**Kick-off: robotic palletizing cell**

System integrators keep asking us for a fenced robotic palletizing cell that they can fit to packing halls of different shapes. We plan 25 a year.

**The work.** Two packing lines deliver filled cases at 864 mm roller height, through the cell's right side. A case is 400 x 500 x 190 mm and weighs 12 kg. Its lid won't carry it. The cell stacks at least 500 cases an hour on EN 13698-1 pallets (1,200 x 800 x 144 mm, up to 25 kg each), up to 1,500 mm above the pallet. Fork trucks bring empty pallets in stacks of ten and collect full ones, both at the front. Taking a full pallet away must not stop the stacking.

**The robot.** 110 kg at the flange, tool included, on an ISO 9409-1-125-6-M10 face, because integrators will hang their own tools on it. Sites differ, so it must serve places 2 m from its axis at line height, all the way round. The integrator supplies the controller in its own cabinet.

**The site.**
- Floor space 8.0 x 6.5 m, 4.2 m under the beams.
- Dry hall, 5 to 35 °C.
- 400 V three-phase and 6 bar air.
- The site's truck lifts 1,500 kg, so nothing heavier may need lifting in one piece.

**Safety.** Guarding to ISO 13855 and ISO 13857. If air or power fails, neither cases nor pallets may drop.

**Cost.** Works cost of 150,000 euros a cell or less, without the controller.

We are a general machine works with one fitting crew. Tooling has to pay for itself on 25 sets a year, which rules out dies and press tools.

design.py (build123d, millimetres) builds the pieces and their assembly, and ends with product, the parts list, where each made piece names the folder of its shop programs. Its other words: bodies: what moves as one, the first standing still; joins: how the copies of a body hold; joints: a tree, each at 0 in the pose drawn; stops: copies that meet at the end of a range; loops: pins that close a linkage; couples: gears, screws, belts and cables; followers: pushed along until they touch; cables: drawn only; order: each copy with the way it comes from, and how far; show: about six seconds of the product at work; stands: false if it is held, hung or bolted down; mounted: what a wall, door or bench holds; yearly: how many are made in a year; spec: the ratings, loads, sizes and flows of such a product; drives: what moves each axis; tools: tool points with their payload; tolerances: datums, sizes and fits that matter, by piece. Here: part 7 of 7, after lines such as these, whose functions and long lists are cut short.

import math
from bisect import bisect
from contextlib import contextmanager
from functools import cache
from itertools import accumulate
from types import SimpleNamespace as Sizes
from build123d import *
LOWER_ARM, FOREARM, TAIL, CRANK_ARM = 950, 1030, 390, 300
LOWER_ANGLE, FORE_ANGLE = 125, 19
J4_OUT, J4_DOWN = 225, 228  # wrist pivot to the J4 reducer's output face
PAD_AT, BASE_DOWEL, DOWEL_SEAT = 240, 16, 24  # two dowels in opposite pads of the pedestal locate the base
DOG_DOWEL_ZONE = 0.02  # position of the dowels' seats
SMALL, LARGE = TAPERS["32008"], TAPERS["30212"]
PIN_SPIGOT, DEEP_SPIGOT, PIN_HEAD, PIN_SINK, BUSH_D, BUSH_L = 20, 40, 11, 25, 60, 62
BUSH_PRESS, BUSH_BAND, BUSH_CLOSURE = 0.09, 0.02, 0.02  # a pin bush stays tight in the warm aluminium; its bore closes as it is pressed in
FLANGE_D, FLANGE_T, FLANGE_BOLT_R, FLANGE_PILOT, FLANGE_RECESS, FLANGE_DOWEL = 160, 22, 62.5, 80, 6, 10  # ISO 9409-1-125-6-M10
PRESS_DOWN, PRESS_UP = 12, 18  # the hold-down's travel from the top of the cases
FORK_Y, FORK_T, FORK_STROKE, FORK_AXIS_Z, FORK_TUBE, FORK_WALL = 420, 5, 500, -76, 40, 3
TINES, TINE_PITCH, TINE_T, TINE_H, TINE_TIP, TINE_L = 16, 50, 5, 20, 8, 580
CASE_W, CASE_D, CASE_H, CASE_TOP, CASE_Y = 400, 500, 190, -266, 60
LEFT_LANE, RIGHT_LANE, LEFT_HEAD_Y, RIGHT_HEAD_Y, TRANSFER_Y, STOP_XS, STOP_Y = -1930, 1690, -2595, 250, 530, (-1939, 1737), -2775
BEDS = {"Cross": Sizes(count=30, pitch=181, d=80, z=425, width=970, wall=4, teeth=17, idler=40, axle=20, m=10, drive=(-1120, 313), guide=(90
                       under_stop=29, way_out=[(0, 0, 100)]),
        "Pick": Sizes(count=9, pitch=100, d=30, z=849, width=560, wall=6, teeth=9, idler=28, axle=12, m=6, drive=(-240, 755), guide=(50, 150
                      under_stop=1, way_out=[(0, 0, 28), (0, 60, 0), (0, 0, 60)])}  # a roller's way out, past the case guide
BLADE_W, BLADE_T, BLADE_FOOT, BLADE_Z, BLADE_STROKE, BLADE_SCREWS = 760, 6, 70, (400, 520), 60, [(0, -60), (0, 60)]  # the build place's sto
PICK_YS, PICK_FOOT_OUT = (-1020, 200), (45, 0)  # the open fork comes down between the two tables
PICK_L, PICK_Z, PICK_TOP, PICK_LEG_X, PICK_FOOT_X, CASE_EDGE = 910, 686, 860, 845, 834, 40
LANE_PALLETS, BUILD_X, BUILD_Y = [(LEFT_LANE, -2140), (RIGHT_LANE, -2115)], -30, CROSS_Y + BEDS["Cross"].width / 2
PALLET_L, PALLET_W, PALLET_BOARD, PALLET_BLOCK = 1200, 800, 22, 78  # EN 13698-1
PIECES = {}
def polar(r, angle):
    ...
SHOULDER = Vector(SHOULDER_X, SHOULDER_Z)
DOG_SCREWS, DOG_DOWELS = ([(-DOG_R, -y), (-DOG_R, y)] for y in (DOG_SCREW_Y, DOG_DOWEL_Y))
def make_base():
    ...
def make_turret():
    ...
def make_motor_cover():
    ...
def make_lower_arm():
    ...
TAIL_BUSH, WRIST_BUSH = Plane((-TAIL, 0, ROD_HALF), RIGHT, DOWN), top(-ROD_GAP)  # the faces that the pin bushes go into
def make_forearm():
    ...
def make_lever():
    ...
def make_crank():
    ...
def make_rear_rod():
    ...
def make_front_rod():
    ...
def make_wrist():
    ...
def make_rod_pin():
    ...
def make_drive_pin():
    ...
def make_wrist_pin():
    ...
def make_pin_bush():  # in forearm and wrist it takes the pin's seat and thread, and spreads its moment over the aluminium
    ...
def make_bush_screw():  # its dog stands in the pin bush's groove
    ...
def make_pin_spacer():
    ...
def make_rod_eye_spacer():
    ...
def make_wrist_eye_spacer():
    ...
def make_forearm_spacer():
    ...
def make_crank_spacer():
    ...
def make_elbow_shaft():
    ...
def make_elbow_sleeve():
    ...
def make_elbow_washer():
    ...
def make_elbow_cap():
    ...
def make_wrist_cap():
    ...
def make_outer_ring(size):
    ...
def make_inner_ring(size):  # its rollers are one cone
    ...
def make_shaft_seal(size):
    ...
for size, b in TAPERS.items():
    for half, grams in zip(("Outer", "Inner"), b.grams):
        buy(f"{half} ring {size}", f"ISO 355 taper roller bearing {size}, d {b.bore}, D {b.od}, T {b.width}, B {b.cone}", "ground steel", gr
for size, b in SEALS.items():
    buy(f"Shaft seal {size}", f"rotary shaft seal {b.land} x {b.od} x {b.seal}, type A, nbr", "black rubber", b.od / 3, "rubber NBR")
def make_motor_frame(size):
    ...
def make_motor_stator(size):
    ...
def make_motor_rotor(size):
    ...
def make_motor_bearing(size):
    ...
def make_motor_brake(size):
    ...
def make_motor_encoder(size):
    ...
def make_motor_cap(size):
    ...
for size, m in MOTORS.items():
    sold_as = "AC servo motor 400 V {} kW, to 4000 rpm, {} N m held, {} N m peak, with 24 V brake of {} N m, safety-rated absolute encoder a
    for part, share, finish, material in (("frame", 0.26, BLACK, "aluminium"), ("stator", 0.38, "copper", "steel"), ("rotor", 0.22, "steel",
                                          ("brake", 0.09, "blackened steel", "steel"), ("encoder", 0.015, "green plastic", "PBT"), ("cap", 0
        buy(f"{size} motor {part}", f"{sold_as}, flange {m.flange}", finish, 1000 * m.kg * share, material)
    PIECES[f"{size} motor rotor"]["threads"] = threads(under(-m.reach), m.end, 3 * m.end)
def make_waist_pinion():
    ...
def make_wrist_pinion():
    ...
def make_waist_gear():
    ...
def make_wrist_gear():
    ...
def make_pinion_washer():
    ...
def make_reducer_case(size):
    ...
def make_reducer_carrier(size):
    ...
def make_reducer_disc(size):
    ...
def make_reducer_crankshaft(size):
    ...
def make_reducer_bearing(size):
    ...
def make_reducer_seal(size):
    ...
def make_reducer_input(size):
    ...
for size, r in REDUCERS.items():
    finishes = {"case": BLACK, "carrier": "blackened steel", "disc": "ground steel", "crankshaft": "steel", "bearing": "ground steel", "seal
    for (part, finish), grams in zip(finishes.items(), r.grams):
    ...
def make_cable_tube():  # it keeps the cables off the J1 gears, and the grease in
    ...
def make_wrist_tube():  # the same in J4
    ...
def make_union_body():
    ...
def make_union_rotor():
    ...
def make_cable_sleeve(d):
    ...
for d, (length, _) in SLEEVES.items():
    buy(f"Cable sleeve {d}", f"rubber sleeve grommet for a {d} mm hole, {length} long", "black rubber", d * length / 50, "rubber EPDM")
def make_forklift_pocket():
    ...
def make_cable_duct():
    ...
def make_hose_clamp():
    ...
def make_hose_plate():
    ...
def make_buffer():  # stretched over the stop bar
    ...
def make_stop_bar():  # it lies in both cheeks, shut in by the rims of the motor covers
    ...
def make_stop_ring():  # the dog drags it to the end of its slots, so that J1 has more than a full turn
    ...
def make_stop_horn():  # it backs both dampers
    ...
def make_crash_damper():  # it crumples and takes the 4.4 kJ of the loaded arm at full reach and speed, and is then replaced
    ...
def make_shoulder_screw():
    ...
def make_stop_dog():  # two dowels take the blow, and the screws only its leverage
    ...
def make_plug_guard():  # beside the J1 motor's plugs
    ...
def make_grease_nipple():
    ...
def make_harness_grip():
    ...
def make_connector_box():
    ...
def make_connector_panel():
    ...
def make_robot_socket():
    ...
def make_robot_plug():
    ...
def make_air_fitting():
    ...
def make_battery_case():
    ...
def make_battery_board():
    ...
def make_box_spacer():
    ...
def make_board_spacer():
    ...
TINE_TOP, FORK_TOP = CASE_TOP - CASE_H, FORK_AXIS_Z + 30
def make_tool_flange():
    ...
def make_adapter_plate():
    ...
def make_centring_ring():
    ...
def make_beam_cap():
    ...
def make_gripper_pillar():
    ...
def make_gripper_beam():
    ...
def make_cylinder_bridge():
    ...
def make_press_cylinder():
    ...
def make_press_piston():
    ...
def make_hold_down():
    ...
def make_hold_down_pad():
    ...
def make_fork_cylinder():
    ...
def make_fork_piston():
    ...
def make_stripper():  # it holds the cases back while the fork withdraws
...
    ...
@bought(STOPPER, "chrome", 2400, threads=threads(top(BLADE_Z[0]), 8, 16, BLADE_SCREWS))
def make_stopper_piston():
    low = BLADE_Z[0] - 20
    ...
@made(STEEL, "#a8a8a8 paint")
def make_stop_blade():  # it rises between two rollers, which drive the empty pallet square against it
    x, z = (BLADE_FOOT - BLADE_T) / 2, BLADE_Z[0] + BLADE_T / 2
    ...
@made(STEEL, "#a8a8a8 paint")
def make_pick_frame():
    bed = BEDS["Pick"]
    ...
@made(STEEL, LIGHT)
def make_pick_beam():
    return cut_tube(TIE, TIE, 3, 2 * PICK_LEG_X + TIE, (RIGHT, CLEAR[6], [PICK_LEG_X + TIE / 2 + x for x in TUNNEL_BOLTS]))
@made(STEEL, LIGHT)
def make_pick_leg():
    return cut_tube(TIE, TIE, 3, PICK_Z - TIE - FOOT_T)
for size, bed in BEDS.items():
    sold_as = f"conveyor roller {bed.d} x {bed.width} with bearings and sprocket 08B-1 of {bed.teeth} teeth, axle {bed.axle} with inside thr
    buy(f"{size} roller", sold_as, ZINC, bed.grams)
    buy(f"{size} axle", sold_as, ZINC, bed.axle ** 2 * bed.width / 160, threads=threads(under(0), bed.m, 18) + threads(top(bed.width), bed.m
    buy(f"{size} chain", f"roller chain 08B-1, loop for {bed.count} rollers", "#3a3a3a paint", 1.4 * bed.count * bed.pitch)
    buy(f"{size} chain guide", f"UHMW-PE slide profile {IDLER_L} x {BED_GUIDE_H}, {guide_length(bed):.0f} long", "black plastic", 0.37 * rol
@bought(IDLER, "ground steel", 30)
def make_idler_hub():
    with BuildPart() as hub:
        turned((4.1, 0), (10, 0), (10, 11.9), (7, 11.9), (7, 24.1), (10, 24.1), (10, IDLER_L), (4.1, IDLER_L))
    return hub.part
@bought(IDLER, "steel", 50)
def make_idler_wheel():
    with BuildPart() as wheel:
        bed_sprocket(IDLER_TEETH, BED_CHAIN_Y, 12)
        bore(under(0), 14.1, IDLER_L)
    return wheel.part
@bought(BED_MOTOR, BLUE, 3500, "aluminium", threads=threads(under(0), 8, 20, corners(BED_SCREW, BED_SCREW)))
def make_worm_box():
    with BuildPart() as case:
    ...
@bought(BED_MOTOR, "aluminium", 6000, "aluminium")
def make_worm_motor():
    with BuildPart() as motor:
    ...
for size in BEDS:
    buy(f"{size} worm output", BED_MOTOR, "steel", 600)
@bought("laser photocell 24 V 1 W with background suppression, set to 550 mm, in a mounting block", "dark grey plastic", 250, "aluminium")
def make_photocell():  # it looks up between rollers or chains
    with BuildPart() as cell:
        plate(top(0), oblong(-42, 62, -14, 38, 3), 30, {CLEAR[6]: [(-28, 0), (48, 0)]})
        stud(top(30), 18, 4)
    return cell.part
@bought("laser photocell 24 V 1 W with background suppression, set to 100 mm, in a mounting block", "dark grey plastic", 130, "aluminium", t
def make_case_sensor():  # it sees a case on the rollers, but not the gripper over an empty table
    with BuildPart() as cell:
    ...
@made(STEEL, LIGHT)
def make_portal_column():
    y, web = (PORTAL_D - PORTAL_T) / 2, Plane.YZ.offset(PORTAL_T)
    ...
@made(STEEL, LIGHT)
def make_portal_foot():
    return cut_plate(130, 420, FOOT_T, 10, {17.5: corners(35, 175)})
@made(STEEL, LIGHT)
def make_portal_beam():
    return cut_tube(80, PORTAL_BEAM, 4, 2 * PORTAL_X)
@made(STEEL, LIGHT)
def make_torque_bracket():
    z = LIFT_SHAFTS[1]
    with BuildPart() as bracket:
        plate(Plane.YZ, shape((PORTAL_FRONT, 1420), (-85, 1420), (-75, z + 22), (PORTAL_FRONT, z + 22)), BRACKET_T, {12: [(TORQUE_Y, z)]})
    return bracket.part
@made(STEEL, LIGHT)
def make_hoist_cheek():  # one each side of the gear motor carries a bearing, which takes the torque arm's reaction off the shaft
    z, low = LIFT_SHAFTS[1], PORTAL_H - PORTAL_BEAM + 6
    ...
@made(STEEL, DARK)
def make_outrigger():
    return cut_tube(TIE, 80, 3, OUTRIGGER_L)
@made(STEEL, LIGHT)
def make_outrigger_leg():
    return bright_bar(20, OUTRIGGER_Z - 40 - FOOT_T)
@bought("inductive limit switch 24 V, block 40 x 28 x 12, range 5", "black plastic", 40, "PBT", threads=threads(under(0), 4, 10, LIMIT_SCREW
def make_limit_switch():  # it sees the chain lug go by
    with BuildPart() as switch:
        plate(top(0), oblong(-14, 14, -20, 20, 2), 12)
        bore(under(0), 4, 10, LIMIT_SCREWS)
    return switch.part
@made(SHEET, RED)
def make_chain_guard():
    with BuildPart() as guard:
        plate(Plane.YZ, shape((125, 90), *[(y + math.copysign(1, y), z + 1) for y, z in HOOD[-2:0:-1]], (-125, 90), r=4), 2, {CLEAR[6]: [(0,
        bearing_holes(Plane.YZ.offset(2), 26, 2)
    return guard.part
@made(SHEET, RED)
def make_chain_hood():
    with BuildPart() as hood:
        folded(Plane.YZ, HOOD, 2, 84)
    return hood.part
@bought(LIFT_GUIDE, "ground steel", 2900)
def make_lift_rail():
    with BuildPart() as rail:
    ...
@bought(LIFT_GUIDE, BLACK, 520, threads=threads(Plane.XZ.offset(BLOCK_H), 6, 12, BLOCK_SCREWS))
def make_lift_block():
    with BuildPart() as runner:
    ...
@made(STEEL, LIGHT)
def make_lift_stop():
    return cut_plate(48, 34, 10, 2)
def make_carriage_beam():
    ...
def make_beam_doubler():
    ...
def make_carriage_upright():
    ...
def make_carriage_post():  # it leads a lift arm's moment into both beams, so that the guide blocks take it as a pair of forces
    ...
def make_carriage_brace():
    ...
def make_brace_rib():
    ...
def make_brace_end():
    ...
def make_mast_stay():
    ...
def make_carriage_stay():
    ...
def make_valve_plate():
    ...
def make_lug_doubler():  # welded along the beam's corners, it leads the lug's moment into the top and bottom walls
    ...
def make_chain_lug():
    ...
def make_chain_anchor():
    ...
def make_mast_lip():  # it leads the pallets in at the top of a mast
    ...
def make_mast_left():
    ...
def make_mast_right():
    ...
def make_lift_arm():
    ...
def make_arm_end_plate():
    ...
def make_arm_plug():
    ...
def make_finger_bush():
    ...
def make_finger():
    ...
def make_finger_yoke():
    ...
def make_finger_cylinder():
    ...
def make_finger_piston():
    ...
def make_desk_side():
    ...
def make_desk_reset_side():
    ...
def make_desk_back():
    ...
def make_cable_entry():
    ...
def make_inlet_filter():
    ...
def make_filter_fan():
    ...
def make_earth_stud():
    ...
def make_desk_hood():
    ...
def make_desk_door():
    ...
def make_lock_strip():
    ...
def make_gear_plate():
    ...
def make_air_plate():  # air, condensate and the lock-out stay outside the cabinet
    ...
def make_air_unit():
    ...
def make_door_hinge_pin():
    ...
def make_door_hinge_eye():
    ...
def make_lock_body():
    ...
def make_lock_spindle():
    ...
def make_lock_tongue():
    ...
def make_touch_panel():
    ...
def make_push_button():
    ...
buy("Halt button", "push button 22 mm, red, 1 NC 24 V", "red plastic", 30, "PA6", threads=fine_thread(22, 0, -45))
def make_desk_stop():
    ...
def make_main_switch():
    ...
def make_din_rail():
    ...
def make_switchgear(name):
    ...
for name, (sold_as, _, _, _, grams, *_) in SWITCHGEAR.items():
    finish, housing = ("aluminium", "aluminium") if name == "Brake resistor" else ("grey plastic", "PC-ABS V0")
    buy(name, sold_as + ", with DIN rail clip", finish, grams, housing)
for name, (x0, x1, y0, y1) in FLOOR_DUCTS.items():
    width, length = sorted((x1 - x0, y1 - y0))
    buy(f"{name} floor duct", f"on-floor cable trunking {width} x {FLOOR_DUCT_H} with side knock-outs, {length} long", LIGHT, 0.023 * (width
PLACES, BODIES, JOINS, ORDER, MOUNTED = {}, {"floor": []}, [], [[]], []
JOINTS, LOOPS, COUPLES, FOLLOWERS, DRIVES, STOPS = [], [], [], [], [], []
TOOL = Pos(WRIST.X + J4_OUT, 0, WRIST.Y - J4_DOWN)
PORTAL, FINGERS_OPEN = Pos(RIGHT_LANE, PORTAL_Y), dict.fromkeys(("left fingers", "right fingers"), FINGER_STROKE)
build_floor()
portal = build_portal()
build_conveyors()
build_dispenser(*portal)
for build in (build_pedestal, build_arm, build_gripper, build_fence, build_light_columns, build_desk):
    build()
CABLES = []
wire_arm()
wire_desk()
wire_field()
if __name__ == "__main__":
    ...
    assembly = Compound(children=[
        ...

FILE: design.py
        *[at * make_carriage_beam() for at in PLACES["Carriage beam"]],  # Carriage beam
        *[at * make_carriage_upright() for at in PLACES["Carriage upright"]],  # Carriage upright
        *[at * make_carriage_post() for at in PLACES["Carriage post"]],  # Carriage post
        *[at * make_carriage_brace() for at in PLACES["Carriage brace"]],  # Carriage brace
        *[at * make_brace_rib() for at in PLACES["Brace rib"]],  # Brace rib
        *[at * make_carriage_stay() for at in PLACES["Carriage stay"]],  # Carriage stay
        *[at * make_valve_plate() for at in PLACES["Valve plate"]],  # Valve plate
        *[at * make_beam_doubler() for at in PLACES["Beam doubler"]],  # Beam doubler
        *[at * make_lug_doubler() for at in PLACES["Lug doubler"]],  # Lug doubler
        *[at * make_lift_arm() for at in PLACES["Lift arm"]],  # Lift arm
        *[at * make_arm_end_plate() for at in PLACES["Arm end plate"]],  # Arm end plate
        *[at * make_brace_end() for at in PLACES["Brace end"]],  # Brace end
        *[at * make_mast_stay() for at in PLACES["Mast stay"]],  # Mast stay
        *[at * make_mast_left() for at in PLACES["Mast left"]],  # Mast left
        *[at * make_mast_lip() for at in PLACES["Mast lip"]],  # Mast lip
        *[at * make_mast_right() for at in PLACES["Mast right"]],  # Mast right
        *[at * make_valve_terminal() for at in PLACES["Valve terminal"]],  # Valve terminal
        *[at * make_screw(5, 25) for at in PLACES["Screw M5x25"]],  # Screw M5x25
        *[at * make_screw(6, 12) for at in PLACES["Screw M6x12"]],  # Screw M6x12
        *[at * make_chain_lug() for at in PLACES["Chain lug"]],  # Chain lug
        *[at * make_chain_anchor() for at in PLACES["Chain anchor"]],  # Chain anchor
        *[at * make_screw(8, 35) for at in PLACES["Screw M8x35"]],  # Screw M8x35
        *[at * make_finger_bush() for at in PLACES["Finger bush"]],  # Finger bush
        *[at * make_finger_cylinder() for at in PLACES["Finger cylinder"]],  # Finger cylinder
        *[at * make_finger_piston() for at in PLACES["Finger piston"]],  # Finger piston
        *[at * make_screw(6, 16) for at in PLACES["Screw M6x16"]],  # Screw M6x16
        *[at * make_finger() for at in PLACES["Finger"]],  # Finger
        *[at * make_finger_yoke() for at in PLACES["Finger yoke"]],  # Finger yoke
        *[at * make_screw(10, 25) for at in PLACES["Screw M10x25"]],  # Screw M10x25
        *[at * make_arm_plug() for at in PLACES["Arm plug"]],  # Arm plug
        *[at * make_pedestal_foot() for at in PLACES["Pedestal foot"]],  # Pedestal foot
        *[at * make_pedestal_anchor() for at in PLACES["Pedestal anchor"]],  # Pedestal anchor
        *[at * make_pedestal_leg() for at in PLACES["Pedestal leg"]],  # Pedestal leg
        *[at * make_pedestal_strut() for at in PLACES["Pedestal strut"]],  # Pedestal strut
        *[at * make_pedestal_rail() for at in PLACES["Pedestal rail"]],  # Pedestal rail
        *[at * make_pedestal_top() for at in PLACES["Pedestal top"]],  # Pedestal top
        *[at * make_pedestal_pad() for at in PLACES["Pedestal pad"]],  # Pedestal pad
        *[at * make_dowel(BASE_DOWEL) for at in PLACES["Base dowel"]],  # Base dowel
        *[at * make_turret() for at in PLACES["Turret"]],  # Turret
        *[at * make_reducer_carrier("Waist") for at in PLACES["Waist reducer carrier"]],  # Waist reducer carrier
        *[at * make_reducer_case("Waist") for at in PLACES["Waist reducer case"]],  # Waist reducer case
        *[at * make_reducer_seal("Waist") for at in PLACES["Waist reducer seal"]],  # Waist reducer seal
        *[at * make_reducer_bearing("Waist") for at in PLACES["Waist reducer bearing"]],  # Waist reducer bearing
        *[at * make_reducer_disc("Waist") for at in PLACES["Waist reducer disc"]],  # Waist reducer disc
        *[at * make_reducer_crankshaft("Waist") for at in PLACES["Waist reducer crankshaft"]],  # Waist reducer crankshaft
        *[at * make_reducer_input("Waist") for at in PLACES["Waist reducer input"]],  # Waist reducer input
        *[at * make_waist_gear() for at in PLACES["Waist gear"]],  # Waist gear
        *[at * make_screw(8, 30) for at in PLACES["Screw M8x30"]],  # Screw M8x30
        *[at * make_screw(12, 70) for at in PLACES["Screw M12x70"]],  # Screw M12x70
        *[at * make_stop_dog() for at in PLACES["Stop dog"]],  # Stop dog
        *[at * make_dowel(BASE_DOWEL) for at in PLACES["Dog dowel"]],  # Dog dowel
        *[at * make_screw(16, 45) for at in PLACES["Screw M16x45"]],  # Screw M16x45
        *[at * make_base() for at in PLACES["Base"]],  # Base
        *[at * make_stop_ring() for at in PLACES["Stop ring"]],  # Stop ring
        *[at * make_stop_horn() for at in PLACES["Stop horn"]],  # Stop horn
        *[at * make_crash_damper() for at in PLACES["Crash damper"]],  # Crash damper
        *[at * make_shoulder_screw() for at in PLACES["Shoulder screw"]],  # Shoulder screw
        *[at * make_screw(16, 50) for at in PLACES["Screw M16x50"]],  # Screw M16x50
        *[at * make_screw(20, 65) for at in PLACES["Screw M20x65"]],  # Screw M20x65
        *[at * make_cable_tube() for at in PLACES["Cable tube"]],  # Cable tube
        *[at * make_shaft_seal("75") for at in PLACES["Shaft seal 75"]],  # Shaft seal 75
        *[at * make_grease_nipple() for at in PLACES["Grease nipple"]],  # Grease nipple
        *[at * make_buffer() for at in PLACES["Buffer"]],  # Buffer
        *[at * make_stop_bar() for at in PLACES["Stop bar"]],  # Stop bar
        *[at * make_lower_arm() for at in PLACES["Lower arm"]],  # Lower arm
        *[at * make_cable_sleeve(84) for at in PLACES["Cable sleeve 84"]],  # Cable sleeve 84
        *[at * make_lever() for at in PLACES["Lever"]],  # Lever
        *[at * make_reducer_carrier("Shoulder") for at in PLACES["Shoulder reducer carrier"]],  # Shoulder reducer carrier
        *[at * make_reducer_case("Shoulder") for at in PLACES["Shoulder reducer case"]],  # Shoulder reducer case
        *[at * make_reducer_seal("Shoulder") for at in PLACES["Shoulder reducer seal"]],  # Shoulder reducer seal
        *[at * make_reducer_bearing("Shoulder") for at in PLACES["Shoulder reducer bearing"]],  # Shoulder reducer bearing
        *[at * make_reducer_disc("Shoulder") for at in PLACES["Shoulder reducer disc"]],  # Shoulder reducer disc
        *[at * make_reducer_crankshaft("Shoulder") for at in PLACES["Shoulder reducer crankshaft"]],  # Shoulder reducer crankshaft
        *[at * make_screw(16, 140) for at in PLACES["Screw M16x140"]],  # Screw M16x140
        *[at * make_motor_cover() for at in PLACES["Motor cover"]],  # Motor cover
        *[at * make_forearm() for at in PLACES["Forearm"]],  # Forearm
        *[at * make_pin_bush() for at in PLACES["Pin bush"]],  # Pin bush
        *[at * make_bush_screw() for at in PLACES["Bush screw"]],  # Bush screw
        *[at * make_outer_ring("30212") for at in PLACES["Outer ring 30212"]],  # Outer ring 30212
        *[at * make_inner_ring("30212") for at in PLACES["Inner ring 30212"]],  # Inner ring 30212
        *[at * make_shaft_seal("30212") for at in PLACES["Shaft seal 30212"]],  # Shaft seal 30212
        *[at * make_forearm_spacer() for at in PLACES["Forearm spacer"]],  # Forearm spacer
        *[at * make_outer_ring("32008") for at in PLACES["Outer ring 32008"]],  # Outer ring 32008

        *[at * make_inner_ring("32008") for at in PLACES["Inner ring 32008"]],  # Inner ring 32008
        *[at * make_shaft_seal("32008") for at in PLACES["Shaft seal 32008"]],  # Shaft seal 32008
        *[at * make_wrist_eye_spacer() for at in PLACES["Wrist eye spacer"]],  # Wrist eye spacer
        *[at * make_pin_spacer() for at in PLACES["Pin spacer"]],  # Pin spacer
        *[at * make_cable_sleeve(60) for at in PLACES["Cable sleeve 60"]],  # Cable sleeve 60
        *[at * make_elbow_shaft() for at in PLACES["Elbow shaft"]],  # Elbow shaft
        *[at * make_elbow_cap() for at in PLACES["Elbow cap"]],  # Elbow cap
        *[at * make_elbow_sleeve() for at in PLACES["Elbow sleeve"]],  # Elbow sleeve
        *[at * make_crank() for at in PLACES["Crank"]],  # Crank
        *[at * make_crank_spacer() for at in PLACES["Crank spacer"]],  # Crank spacer
        *[at * make_front_rod() for at in PLACES["Front rod"]],  # Front rod
        *[at * make_rod_eye_spacer() for at in PLACES["Rod eye spacer"]],  # Rod eye spacer
        *[at * make_rod_pin() for at in PLACES["Rod pin"]],  # Rod pin
        *[at * make_screw(16, 90) for at in PLACES["Screw M16x90"]],  # Screw M16x90
        *[at * make_elbow_washer() for at in PLACES["Elbow washer"]],  # Elbow washer
        *[at * make_screw(20, 45) for at in PLACES["Screw M20x45"]],  # Screw M20x45
        *[at * make_wrist() for at in PLACES["Wrist"]],  # Wrist
        *[at * make_shaft_seal("30") for at in PLACES["Shaft seal 30"]],  # Shaft seal 30
        *[at * make_reducer_carrier("Wrist") for at in PLACES["Wrist reducer carrier"]],  # Wrist reducer carrier
        *[at * make_reducer_case("Wrist") for at in PLACES["Wrist reducer case"]],  # Wrist reducer case
        *[at * make_reducer_seal("Wrist") for at in PLACES["Wrist reducer seal"]],  # Wrist reducer seal
        *[at * make_reducer_bearing("Wrist") for at in PLACES["Wrist reducer bearing"]],  # Wrist reducer bearing
        *[at * make_reducer_disc("Wrist") for at in PLACES["Wrist reducer disc"]],  # Wrist reducer disc
        *[at * make_reducer_crankshaft("Wrist") for at in PLACES["Wrist reducer crankshaft"]],  # Wrist reducer crankshaft
        *[at * make_reducer_input("Wrist") for at in PLACES["Wrist reducer input"]],  # Wrist reducer input
        *[at * make_wrist_gear() for at in PLACES["Wrist gear"]],  # Wrist gear
        *[at * make_screw(4, 20) for at in PLACES["Screw M4x20"]],  # Screw M4x20
        *[at * make_screw(8, 40) for at in PLACES["Screw M8x40"]],  # Screw M8x40
        *[at * make_motor_frame("Wrist") for at in PLACES["Wrist motor frame"]],  # Wrist motor frame
        *[at * make_motor_rotor("Wrist") for at in PLACES["Wrist motor rotor"]],  # Wrist motor rotor
        *[at * make_motor_stator("Wrist") for at in PLACES["Wrist motor stator"]],  # Wrist motor stator
        *[at * make_motor_brake("Wrist") for at in PLACES["Wrist motor brake"]],  # Wrist motor brake
        *[at * make_motor_encoder("Wrist") for at in PLACES["Wrist motor encoder"]],  # Wrist motor encoder
        *[at * make_motor_cap("Wrist") for at in PLACES["Wrist motor cap"]],  # Wrist motor cap
        *[at * make_motor_bearing("Wrist") for at in PLACES["Wrist motor bearing"]],  # Wrist motor bearing
        *[at * make_wrist_pinion() for at in PLACES["Wrist pinion"]],  # Wrist pinion
        *[at * make_pinion_washer() for at in PLACES["Pinion washer"]],  # Pinion washer
        *[at * make_screw(8, 25) for at in PLACES["Screw M8x25"]],  # Screw M8x25
        *[at * make_hose_clamp() for at in PLACES["Hose clamp"]],  # Hose clamp
        *[at * make_hose_plate() for at in PLACES["Hose plate"]],  # Hose plate
        *[at * make_screw(8, 70) for at in PLACES["Screw M8x70"]],  # Screw M8x70
        *[at * make_wrist_pin() for at in PLACES["Wrist pin"]],  # Wrist pin
        *[at * make_screw(16, 150) for at in PLACES["Screw M16x150"]],  # Screw M16x150
        *[at * make_wrist_cap() for at in PLACES["Wrist cap"]],  # Wrist cap
        *[at * make_rear_rod() for at in PLACES["Rear rod"]],  # Rear rod
        *[at * make_drive_pin() for at in PLACES["Drive pin"]],  # Drive pin
        *[at * make_screw(16, 100) for at in PLACES["Screw M16x100"]],  # Screw M16x100
        *[at * make_motor_frame("Axis") for at in PLACES["Axis motor frame"]],  # Axis motor frame
        *[at * make_motor_rotor("Axis") for at in PLACES["Axis motor rotor"]],  # Axis motor rotor
        *[at * make_motor_stator("Axis") for at in PLACES["Axis motor stator"]],  # Axis motor stator
        *[at * make_motor_brake("Axis") for at in PLACES["Axis motor brake"]],  # Axis motor brake
        *[at * make_motor_encoder("Axis") for at in PLACES["Axis motor encoder"]],  # Axis motor encoder
        *[at * make_motor_cap("Axis") for at in PLACES["Axis motor cap"]],  # Axis motor cap
        *[at * make_motor_bearing("Axis") for at in PLACES["Axis motor bearing"]],  # Axis motor bearing
        *[at * make_waist_pinion() for at in PLACES["Waist pinion"]],  # Waist pinion
        *[at * make_reducer_input("Shoulder") for at in PLACES["Shoulder reducer input"]],  # Shoulder reducer input
        *[at * make_plug_guard() for at in PLACES["Plug guard"]],  # Plug guard
        *[at * make_cable_duct() for at in PLACES["Cable duct"]],  # Cable duct
        *[at * make_screw(8, 16) for at in PLACES["Screw M8x16"]],  # Screw M8x16
        *[at * make_forklift_pocket() for at in PLACES["Forklift pocket"]],  # Forklift pocket
        *[at * make_screw(16, 30) for at in PLACES["Screw M16x30"]],  # Screw M16x30
        *[at * make_harness_grip() for at in PLACES["Harness grip"]],  # Harness grip
        *[at * make_connector_box() for at in PLACES["Connector box"]],  # Connector box
        *[at * make_battery_case() for at in PLACES["Battery case"]],  # Battery case
        *[at * make_panel_nut(36) for at in PLACES["Panel nut M36"]],  # Panel nut M36
        *[at * make_box_spacer() for at in PLACES["Box spacer"]],  # Box spacer
        *[at * make_connector_panel() for at in PLACES["Connector panel"]],  # Connector panel
        *[at * make_robot_socket() for at in PLACES["Robot socket"]],  # Robot socket
        *[at * make_screw(4, 10) for at in PLACES["Screw M4x10"]],  # Screw M4x10
        *[at * make_air_fitting() for at in PLACES["Air fitting"]],  # Air fitting
        *[at * make_panel_nut(10) for at in PLACES["Panel nut M10"]],  # Panel nut M10
        *[at * make_board_spacer() for at in PLACES["Board spacer"]],  # Board spacer
        *[at * make_battery_board() for at in PLACES["Battery board"]],  # Battery board
        *[at * make_screw(3, 12) for at in PLACES["Screw M3x12"]],  # Screw M3x12
        *[at * make_screw(8, 160) for at in PLACES["Screw M8x160"]],  # Screw M8x160
        *[at * make_robot_plug() for at in PLACES["Robot plug"]],  # Robot plug
        *[at * make_tool_flange() for at in PLACES["Tool flange"]],  # Tool flange
        *[at * make_wrist_tube() for at in PLACES["Wrist tube"]],  # Wrist tube
        *[at * make_union_body() for at in PLACES["Union body"]],  # Union body
        *[at * make_union_rotor() for at in PLACES["Union rotor"]],  # Union rotor
        *[at * make_screw(5, 16) for at in PLACES["Screw M5x16"]],  # Screw M5x16
        *[at * make_dowel(FLANGE_DOWEL) for at in PLACES["Dowel"]],  # Dowel
        *[at * make_adapter_plate() for at in PLACES["Adapter plate"]],  # Adapter plate
        *[at * make_centring_ring() for at in PLACES["Centring ring"]],  # Centring ring
        *[at * make_gripper_beam() for at in PLACES["Gripper beam"]],  # Gripper beam
        *[at * make_beam_cap() for at in PLACES["Beam cap"]],  # Beam cap
        *[at * make_fork_cylinder() for at in PLACES["Fork cylinder"]],  # Fork cylinder
        *[at * make_fork_piston() for at in PLACES["Fork piston"]],  # Fork piston
        *[at * make_stripper() for at in PLACES["Stripper"]],  # Stripper
        *[at * make_gripper_pillar() for at in PLACES["Gripper pillar"]],  # Gripper pillar
        *[at * make_cylinder_bridge() for at in PLACES["Cylinder bridge"]],  # Cylinder bridge
        *[at * make_press_cylinder() for at in PLACES["Press cylinder"]],  # Press cylinder
        *[at * make_press_piston() for at in PLACES["Press piston"]],  # Press piston
        *[at * make_screw(6, 80) for at in PLACES["Screw M6x80"]],  # Screw M6x80
        *[at * make_screw(10, 35) for at in PLACES["Screw M10x35"]],  # Screw M10x35
        *[at * make_hold_down() for at in PLACES["Hold down"]],  # Hold down
        *[at * make_hold_down_pad() for at in PLACES["Hold down pad"]],  # Hold down pad
        *[at * make_fork_back() for at in PLACES["Fork back"]],  # Fork back
        *[at * make_fork_bar() for at in PLACES["Fork bar"]],  # Fork bar
        *[at * make_fork_upright() for at in PLACES["Fork upright"]],  # Fork upright
        *[at * make_tine() for at in PLACES["Tine"]],  # Tine
        *[at * make_post_foot() for at in PLACES["Post foot"]],  # Post foot
        *[at * make_fence_post() for at in PLACES["Fence post"]],  # Fence post
        *[at * make_post_cap() for at in PLACES["Post cap"]],  # Post cap
        *[at * make_rivet_nut() for at in PLACES["Rivet nut"]],  # Rivet nut
        *[at * make_panel_upright() for at in PLACES["Panel upright"]],  # Panel upright
        *[at * make_panel_rail_1500() for at in PLACES["Panel rail 1500"]],  # Panel rail 1500
        *[at * make_mesh(1500) for at in PLACES["Mesh 1500"]],  # Mesh 1500
        *[at * make_screw(6, 35) for at in PLACES["Screw M6x35"]],  # Screw M6x35
        *[at * make_panel_rail_1020() for at in PLACES["Panel rail 1020"]],  # Panel rail 1020
        *[at * make_mesh(1020) for at in PLACES["Mesh 1020"]],  # Mesh 1020
        *[at * make_panel_rail_1200() for at in PLACES["Panel rail 1200"]],  # Panel rail 1200
        *[at * make_mesh(1200) for at in PLACES["Mesh 1200"]],  # Mesh 1200
        *[at * make_panel_rail_720() for at in PLACES["Panel rail 720"]],  # Panel rail 720
        *[at * make_mesh(720) for at in PLACES["Mesh 720"]],  # Mesh 720
        *[at * make_mesh(1500, "Front") for at in PLACES["Front feed mesh"]],  # Front feed mesh
        *[at * make_mesh(1500, "Rear") for at in PLACES["Rear feed mesh"]],  # Rear feed mesh
        *[at * make_feed_frame() for at in PLACES["Feed frame"]],  # Feed frame
        *[at * make_dock_switch() for at in PLACES["Dock switch"]],  # Dock switch
        *[at * make_feed_tunnel() for at in PLACES["Feed tunnel"]],  # Feed tunnel
        *[at * make_washer() for at in PLACES["Washer M6"]],  # Washer M6
        *[at * make_bracket_stem() for at in PLACES["Bracket stem"]],  # Bracket stem
        *[at * make_post_bracket() for at in PLACES["Post bracket"]],  # Post bracket
        *[at * make_request_box() for at in PLACES["Request box"]],  # Request box
        *[at * make_mesh_spacer() for at in PLACES["Mesh spacer"]],  # Mesh spacer
        *[at * make_mesh_back_plate() for at in PLACES["Mesh back plate"]],  # Mesh back plate
        *[at * make_sign() for at in PLACES["Sign"]],  # Sign
        *[at * make_pane_720() for at in PLACES["Pane 720"]],  # Pane 720
        *[at * make_pane_1020() for at in PLACES["Pane 1020"]],  # Pane 1020
        *[at * make_pane_1200() for at in PLACES["Pane 1200"]],  # Pane 1200
        *[at * make_outfeed_pane() for at in PLACES["Outfeed pane"]],  # Outfeed pane
        *[at * make_corner_pane() for at in PLACES["Corner pane"]],  # Corner pane
        *[at * make_dispenser_pane() for at in PLACES["Dispenser pane"]],  # Dispenser pane
        *[at * make_front_feed_pane() for at in PLACES["Front feed pane"]],  # Front feed pane
        *[at * make_rear_feed_pane() for at in PLACES["Rear feed pane"]],  # Rear feed pane
        *[at * make_centre_gate_pane() for at in PLACES["Centre gate pane"]],  # Centre gate pane
        *[at * make_left_gate_pane() for at in PLACES["Left gate pane"]],  # Left gate pane
        *[at * make_pane_rivet() for at in PLACES["Pane rivet"]],  # Pane rivet
        *[at * make_gate_hinge_pin() for at in PLACES["Gate hinge pin"]],  # Gate hinge pin
        *[at * make_gate_hinge_eye() for at in PLACES["Gate hinge eye"]],  # Gate hinge eye
        *[at * make_panel_rail_640() for at in PLACES["Panel rail 640"]],  # Panel rail 640
        *[at * make_mesh(640) for at in PLACES["Mesh 640"]],  # Mesh 640
        *[at * make_handle() for at in PLACES["Yellow handle"]],  # Yellow handle
        *[at * make_screw(6, 30) for at in PLACES["Screw M6x30"]],  # Screw M6x30
        *[at * make_gate_switch() for at in PLACES["Gate switch"]],  # Gate switch
        *[at * make_screw(6, 25) for at in PLACES["Screw M6x25"]],  # Screw M6x25
        *[at * make_top_rail() for at in PLACES["Top rail"]],  # Top rail
        *[at * make_panel_rail_940() for at in PLACES["Panel rail 940"]],  # Panel rail 940
        *[at * make_mesh(940) for at in PLACES["Mesh 940"]],  # Mesh 940
        *[at * make_handle() for at in PLACES["Black handle"]],  # Black handle
        *[at * make_light_grid() for at in PLACES["Light grid"]],  # Light grid
        *[at * make_screw(6, 60) for at in PLACES["Screw M6x60"]],  # Screw M6x60
        *[at * make_column_foot() for at in PLACES["Column foot"]],  # Column foot
        *[at * make_column_lug() for at in PLACES["Column lug"]],  # Column lug
        *[at * make_light_column() for at in PLACES["Light column"]],  # Light column
        *[at * make_column_cap() for at in PLACES["Column cap"]],  # Column cap
        *[at * make_screw(6, 55) for at in PLACES["Screw M6x55"]],  # Screw M6x55
        *[at * make_nut(6) for at in PLACES["Nut M6"]],  # Nut M6
        *[at * make_grommet(22) for at in PLACES["Grommet 22"]],  # Grommet 22
        *[at * make_grommet(15) for at in PLACES["Grommet 15"]],  # Grommet 15
        *[at * make_stop_box() for at in PLACES["Stop box"]],  # Stop box
        *[at * make_stop_knob() for at in PLACES["Stop knob"]],  # Stop knob
        *[at * make_screw(4, 60) for at in PLACES["Screw M4x60"]],  # Screw M4x60
        *[at * make_muting_arm() for at in PLACES["Muting arm"]],  # Muting arm
        *[at * make_desk_back() for at in PLACES["Desk back"]],  # Desk back
        *[at * make_desk_side() for at in PLACES["Desk side"]],  # Desk side
        *[at * make_desk_reset_side() for at in PLACES["Desk reset side"]],  # Desk reset side
        *[at * make_gear_plate() for at in PLACES["Gear plate"]],  # Gear plate
        *[at * make_lock_strip() for at in PLACES["Lock strip"]],  # Lock strip
        *[at * make_earth_stud() for at in PLACES["Earth stud"]],  # Earth stud
        *[at * make_desk_hood() for at in PLACES["Desk hood"]],  # Desk hood
        *[at * make_cable_entry() for at in PLACES["Cable entry"]],  # Cable entry
        *[at * make_inlet_filter() for at in PLACES["Inlet filter"]],  # Inlet filter
        *[at * make_filter_fan() for at in PLACES["Filter fan"]],  # Filter fan
        *[at * make_touch_panel() for at in PLACES["Touch panel"]],  # Touch panel
        *[at * make_screw(4, 8) for at in PLACES["Screw M4x8"]],  # Screw M4x8
        *[at * make_push_button() for at in PLACES["Push button"]],  # Push button
        *[at * make_push_button() for at in PLACES["Halt button"]],  # Halt button
        *[at * make_panel_nut(22) for at in PLACES["Panel nut M22"]],  # Panel nut M22
        *[at * make_desk_stop() for at in PLACES["Desk stop"]],  # Desk stop
        *[at * make_main_switch() for at in PLACES["Main switch"]],  # Main switch
        *[at * make_din_rail() for at in PLACES["Din rail"]],  # Din rail
        *[at * make_screw(5, 6) for at in PLACES["Screw M5x6"]],  # Screw M5x6
        *[at * make_switchgear("Inverter") for at in PLACES["Inverter"]],  # Inverter
        *[at * make_switchgear("Branch breakers") for at in PLACES["Branch breakers"]],  # Branch breakers
        *[at * make_switchgear("Breaker") for at in PLACES["Breaker"]],  # Breaker
        *[at * make_switchgear("Control breaker") for at in PLACES["Control breaker"]],  # Control breaker
        *[at * make_switchgear("Contactor") for at in PLACES["Contactor"]],  # Contactor
        *[at * make_switchgear("Power supply") for at in PLACES["Power supply"]],  # Power supply
        *[at * make_switchgear("Terminal row") for at in PLACES["Terminal row"]],  # Terminal row
        *[at * make_switchgear("Cell PLC") for at in PLACES["Cell PLC"]],  # Cell PLC
        *[at * make_switchgear("Safety controller") for at in PLACES["Safety controller"]],  # Safety controller
        *[at * make_switchgear("Network switch") for at in PLACES["Network switch"]],  # Network switch
        *[at * make_switchgear("Brake resistor") for at in PLACES["Brake resistor"]],  # Brake resistor
        *[at * make_air_plate() for at in PLACES["Air plate"]],  # Air plate
        *[at * make_air_unit() for at in PLACES["Air unit"]],  # Air unit
        *[at * make_desk_door() for at in PLACES["Desk door"]],  # Desk door
        *[at * make_lock_body() for at in PLACES["Lock body"]],  # Lock body
        *[at * make_lock_spindle() for at in PLACES["Lock spindle"]],  # Lock spindle
        *[at * make_lock_tongue() for at in PLACES["Lock tongue"]],  # Lock tongue
        *[at * make_door_hinge_pin() for at in PLACES["Door hinge pin"]],  # Door hinge pin
        *[at * make_door_hinge_eye() for at in PLACES["Door hinge eye"]],  # Door hinge eye
    ])


def pose(x, y, height):
    """Joint values that put the J4 output face there, with the tool square to the cell."""
    turn, span = round(math.degrees(math.atan2(y, x)), 2), Vector(math.hypot(x, y) - J4_OUT, height + J4_DOWN) - SHOULDER
    lower = math.degrees(math.atan2(span.Y, span.X) + math.acos((span.length ** 2 + LOWER_ARM ** 2 - FOREARM ** 2) / (2 * span.length * LOWER_ARM)))
    fore = span - polar(LOWER_ARM, lower)
    return {"J1": turn, "J2": round(LOWER_ANGLE - lower, 2), "J3": round(FORE_ANGLE - math.degrees(math.atan2(fore.Y, fore.X)), 2), "J4": -turn}


# The open fork comes down behind a row that waits on a pick table, shuts under it between the rollers, and lifts it
PICK_AT, PICK_UP = (RIGHT_LANE, PICK_YS[0] + CASE_EDGE + CASE_D / 2 - CASE_Y), BEDS["Pick"].z + BEDS["Pick"].d / 2 - TINE_TOP + 1
SET_AT, SET_DOWN = (BUILD_X, 1250), BEDS["Cross"].z + BEDS["Cross"].d / 2 + 3 * PALLET_BOARD + PALLET_BLOCK - TINE_TOP + TINE_H + 18
FORK_OPEN, FORK_SHUT = (dict.fromkeys(("fork", "case 1", "case 2"), stroke) for stroke in (FORK_STROKE, 0))
SHOW = [{"move": pose(*PICK_AT, PICK_UP + 600) | FINGERS_OPEN | {"cross drive": -360, "build pallet": 200, "build stop": -BLADE_STROKE}, "seconds": 1},
        {"move": pose(*PICK_AT, PICK_UP + 60), "seconds": 0.5},
        {"move": pose(*PICK_AT, PICK_UP) | {"hold-down": PRESS_UP, "build stop": 0}, "seconds": 0.3},
        {"move": FORK_OPEN, "seconds": 0.85},
        {"move": FORK_SHUT, "seconds": 0.85},
        {"move": pose(*PICK_AT, PICK_UP + 60) | {"hold-down": 0}, "seconds": 0.3},
        {"move": pose(*PICK_AT, PICK_UP + 600), "seconds": 0.5},
        {"move": pose(*SET_AT, PICK_UP + 600) | {"lift": -320, "cross drive": 0, "build pallet": 0}, "seconds": 1.1},
        {"move": pose(*SET_AT, SET_DOWN), "seconds": 0.8},
        {"move": {"hold-down": PRESS_UP}, "seconds": 0.2},
        {"move": FORK_OPEN, "seconds": 0.85},
        {"move": FORK_SHUT | {"hold-down": 0}, "seconds": 0.85},
        {"move": pose(*SET_AT, 2100) | {"lift": 0}, "seconds": 0.9},
        {"move": dict.fromkeys(("J1", "J2", "J3", "J4", "left fingers", "right fingers"), 0), "seconds": 1.2}]

product = {
    "name": "Robotic palletizing cell",
    "yearly": 25,

    "pieces": PIECES,
    "bodies": BODIES,
    "joins": JOINS,
    "joints": JOINTS,
    "loops": LOOPS,
    "couples": COUPLES,
    "followers": FOLLOWERS,
    "stops": STOPS,
    "drives": DRIVES,
    "tools": [{"on": "Tool flange-1", "at": (TOOL * Pos(0, 0, -FLANGE_T)).position, "payload_kg": 110}],
    # Rails of the arm, from the robot's controller (a cabinet of its own, left out) through the base's plug:
    #   400 V servo outputs, 33 A peak for J1, J2 and J3 and 14 A for J4: a 12 mm cable (4 x 4 mm2) or a 10 mm one (4 x 1.5 mm2) to each motor.
    #   24 V, 4 A: one brake output an axis, on a pair in the motor's cable; the gripper's valves and their bus, on the 6 mm cable through J4's slip ring.
    #   5 V, 1 A: four encoder inputs, each on an 8 mm cable. 6 V, 0.5 mA from the battery case: their backup, through the battery board.
    # Rails of the cell, in the desk:
    #   400 V, 20 A on 12 mm cables (4 x 4 mm2): mains terminals, main switch, breaker, two safety contactors in series, and the busbar of eight
    #   6 A breakers. Each of these feeds one inverter of 2.2 A on a 10 mm cable (4 x 1.5 mm2), and each inverter one gear motor on a 10 mm
    #   hybrid cable (power, earth, brake, encoder): two lanes, two corner transfers, cross conveyor, two pick tables, lift.
    #   780 V DC, 2 A from the lift inverter's chopper to the braking resistor on a 10 mm cable, which also earths the resistor's housing;
    #   its thermal switch goes to a PLC input and stops the lift.
    #   24 V, 10 A from the power supply behind the control breaker, through fuse terminals: PLC, touch panel, network switch, safety controller,
    #   fan, and the valves of dispenser, transfers and build stop.
    #   Start, halt and request buttons, four case sensors, the lift's two limit switches and the reed switches of lifters and build
    #   stop go to PLC inputs; the other cylinders' reed switches go to their valves' bus nodes. Stop buttons, both resets, three pairs of light grids,
    #   muting arms, area scanners, gate switches and dock switches go to the safety controller, which keeps two zones:
    #     outfeed (front left grid, left gate, bay scanner): safe torque off at the left lane and left transfer only, and no muting of the inner grid,
    #     so that the arm goes on stacking while a full pallet is taken away;
    #     cell (inner and right grids, centre gate, rear scanner, dock switches): safe torque off at the other six inverters and the left transfer,
    #     the air unit's exhaust valve, and the stop of the robot's controller. A stack of pallets is loaded on request, at the end of a cycle.
    #   A stop button does all of this, and also drops both contactors.
    #   Earth: the mains' core ends on the terminal row's earth terminals; from there to each inverter, the gear plate, and studs on desk and door;
    #   conveyors and arm by the earth cores of their motors' cables.
    # Air, 6 bar, all through the air unit's shut-off, filter and exhaust valve: an 8 mm hose to the base's fitting, and on through the rotary union to
    # the gripper's valves; others to the valves of lifters, dispenser and build stop. Without air the transfers sink through their throttles, the
    # cases stay on the fork, and the dispenser's fingers stay under the stack.
    "cables": CABLES,
    "order": ORDER[0],
    "show": SHOW,
    "stands": False,
    "mounted": MOUNTED,
    # The two seats of the dog's dowels are reamed in one set-up in each piece, and gauged. The pin bushes and their bores are gauged too; they fit about as H7/u6
    "tolerances": {"Turret": {"features": [{"at": [x, BASE_DOWEL / 2, y], "size": "H7", "position": DOG_DOWEL_ZONE} for x, y in DOG_DOWELS]},
                   "Stop dog": {"features": [{"at": [x, y, BASE_DOWEL / 2], "size": "H7", "position": DOG_DOWEL_ZONE} for x, y in DOG_DOWELS]},
                   "Pin bush": {"features": [*[{"at": [(BUSH_D + BUSH_PRESS) / 2, 0, z], "size": [0, BUSH_BAND]} for z in (-BUSH_L / 4, -3 * BUSH_L / 4)],
                                             {"at": [(SMALL.bore + BUSH_CLOSURE) / 2, 0, -BUSH_L / 4], "size": "H7"}]},
                   **{link: {"features": [{"at": face.from_local_coords((BUSH_D / 2, 0, -BUSH_L / 2)), "size": "H7"}]} for link, face in (("Forearm", TAIL_BUSH), ("Wrist", WRIST_BUSH))}},
    "spec": {"grams": 4000000,  # the arm's 1030 kg, and an estimate for the rest of the cell
             "volts": 400, "mates": [["Tool flange-1", "PCD 125"]]},
}
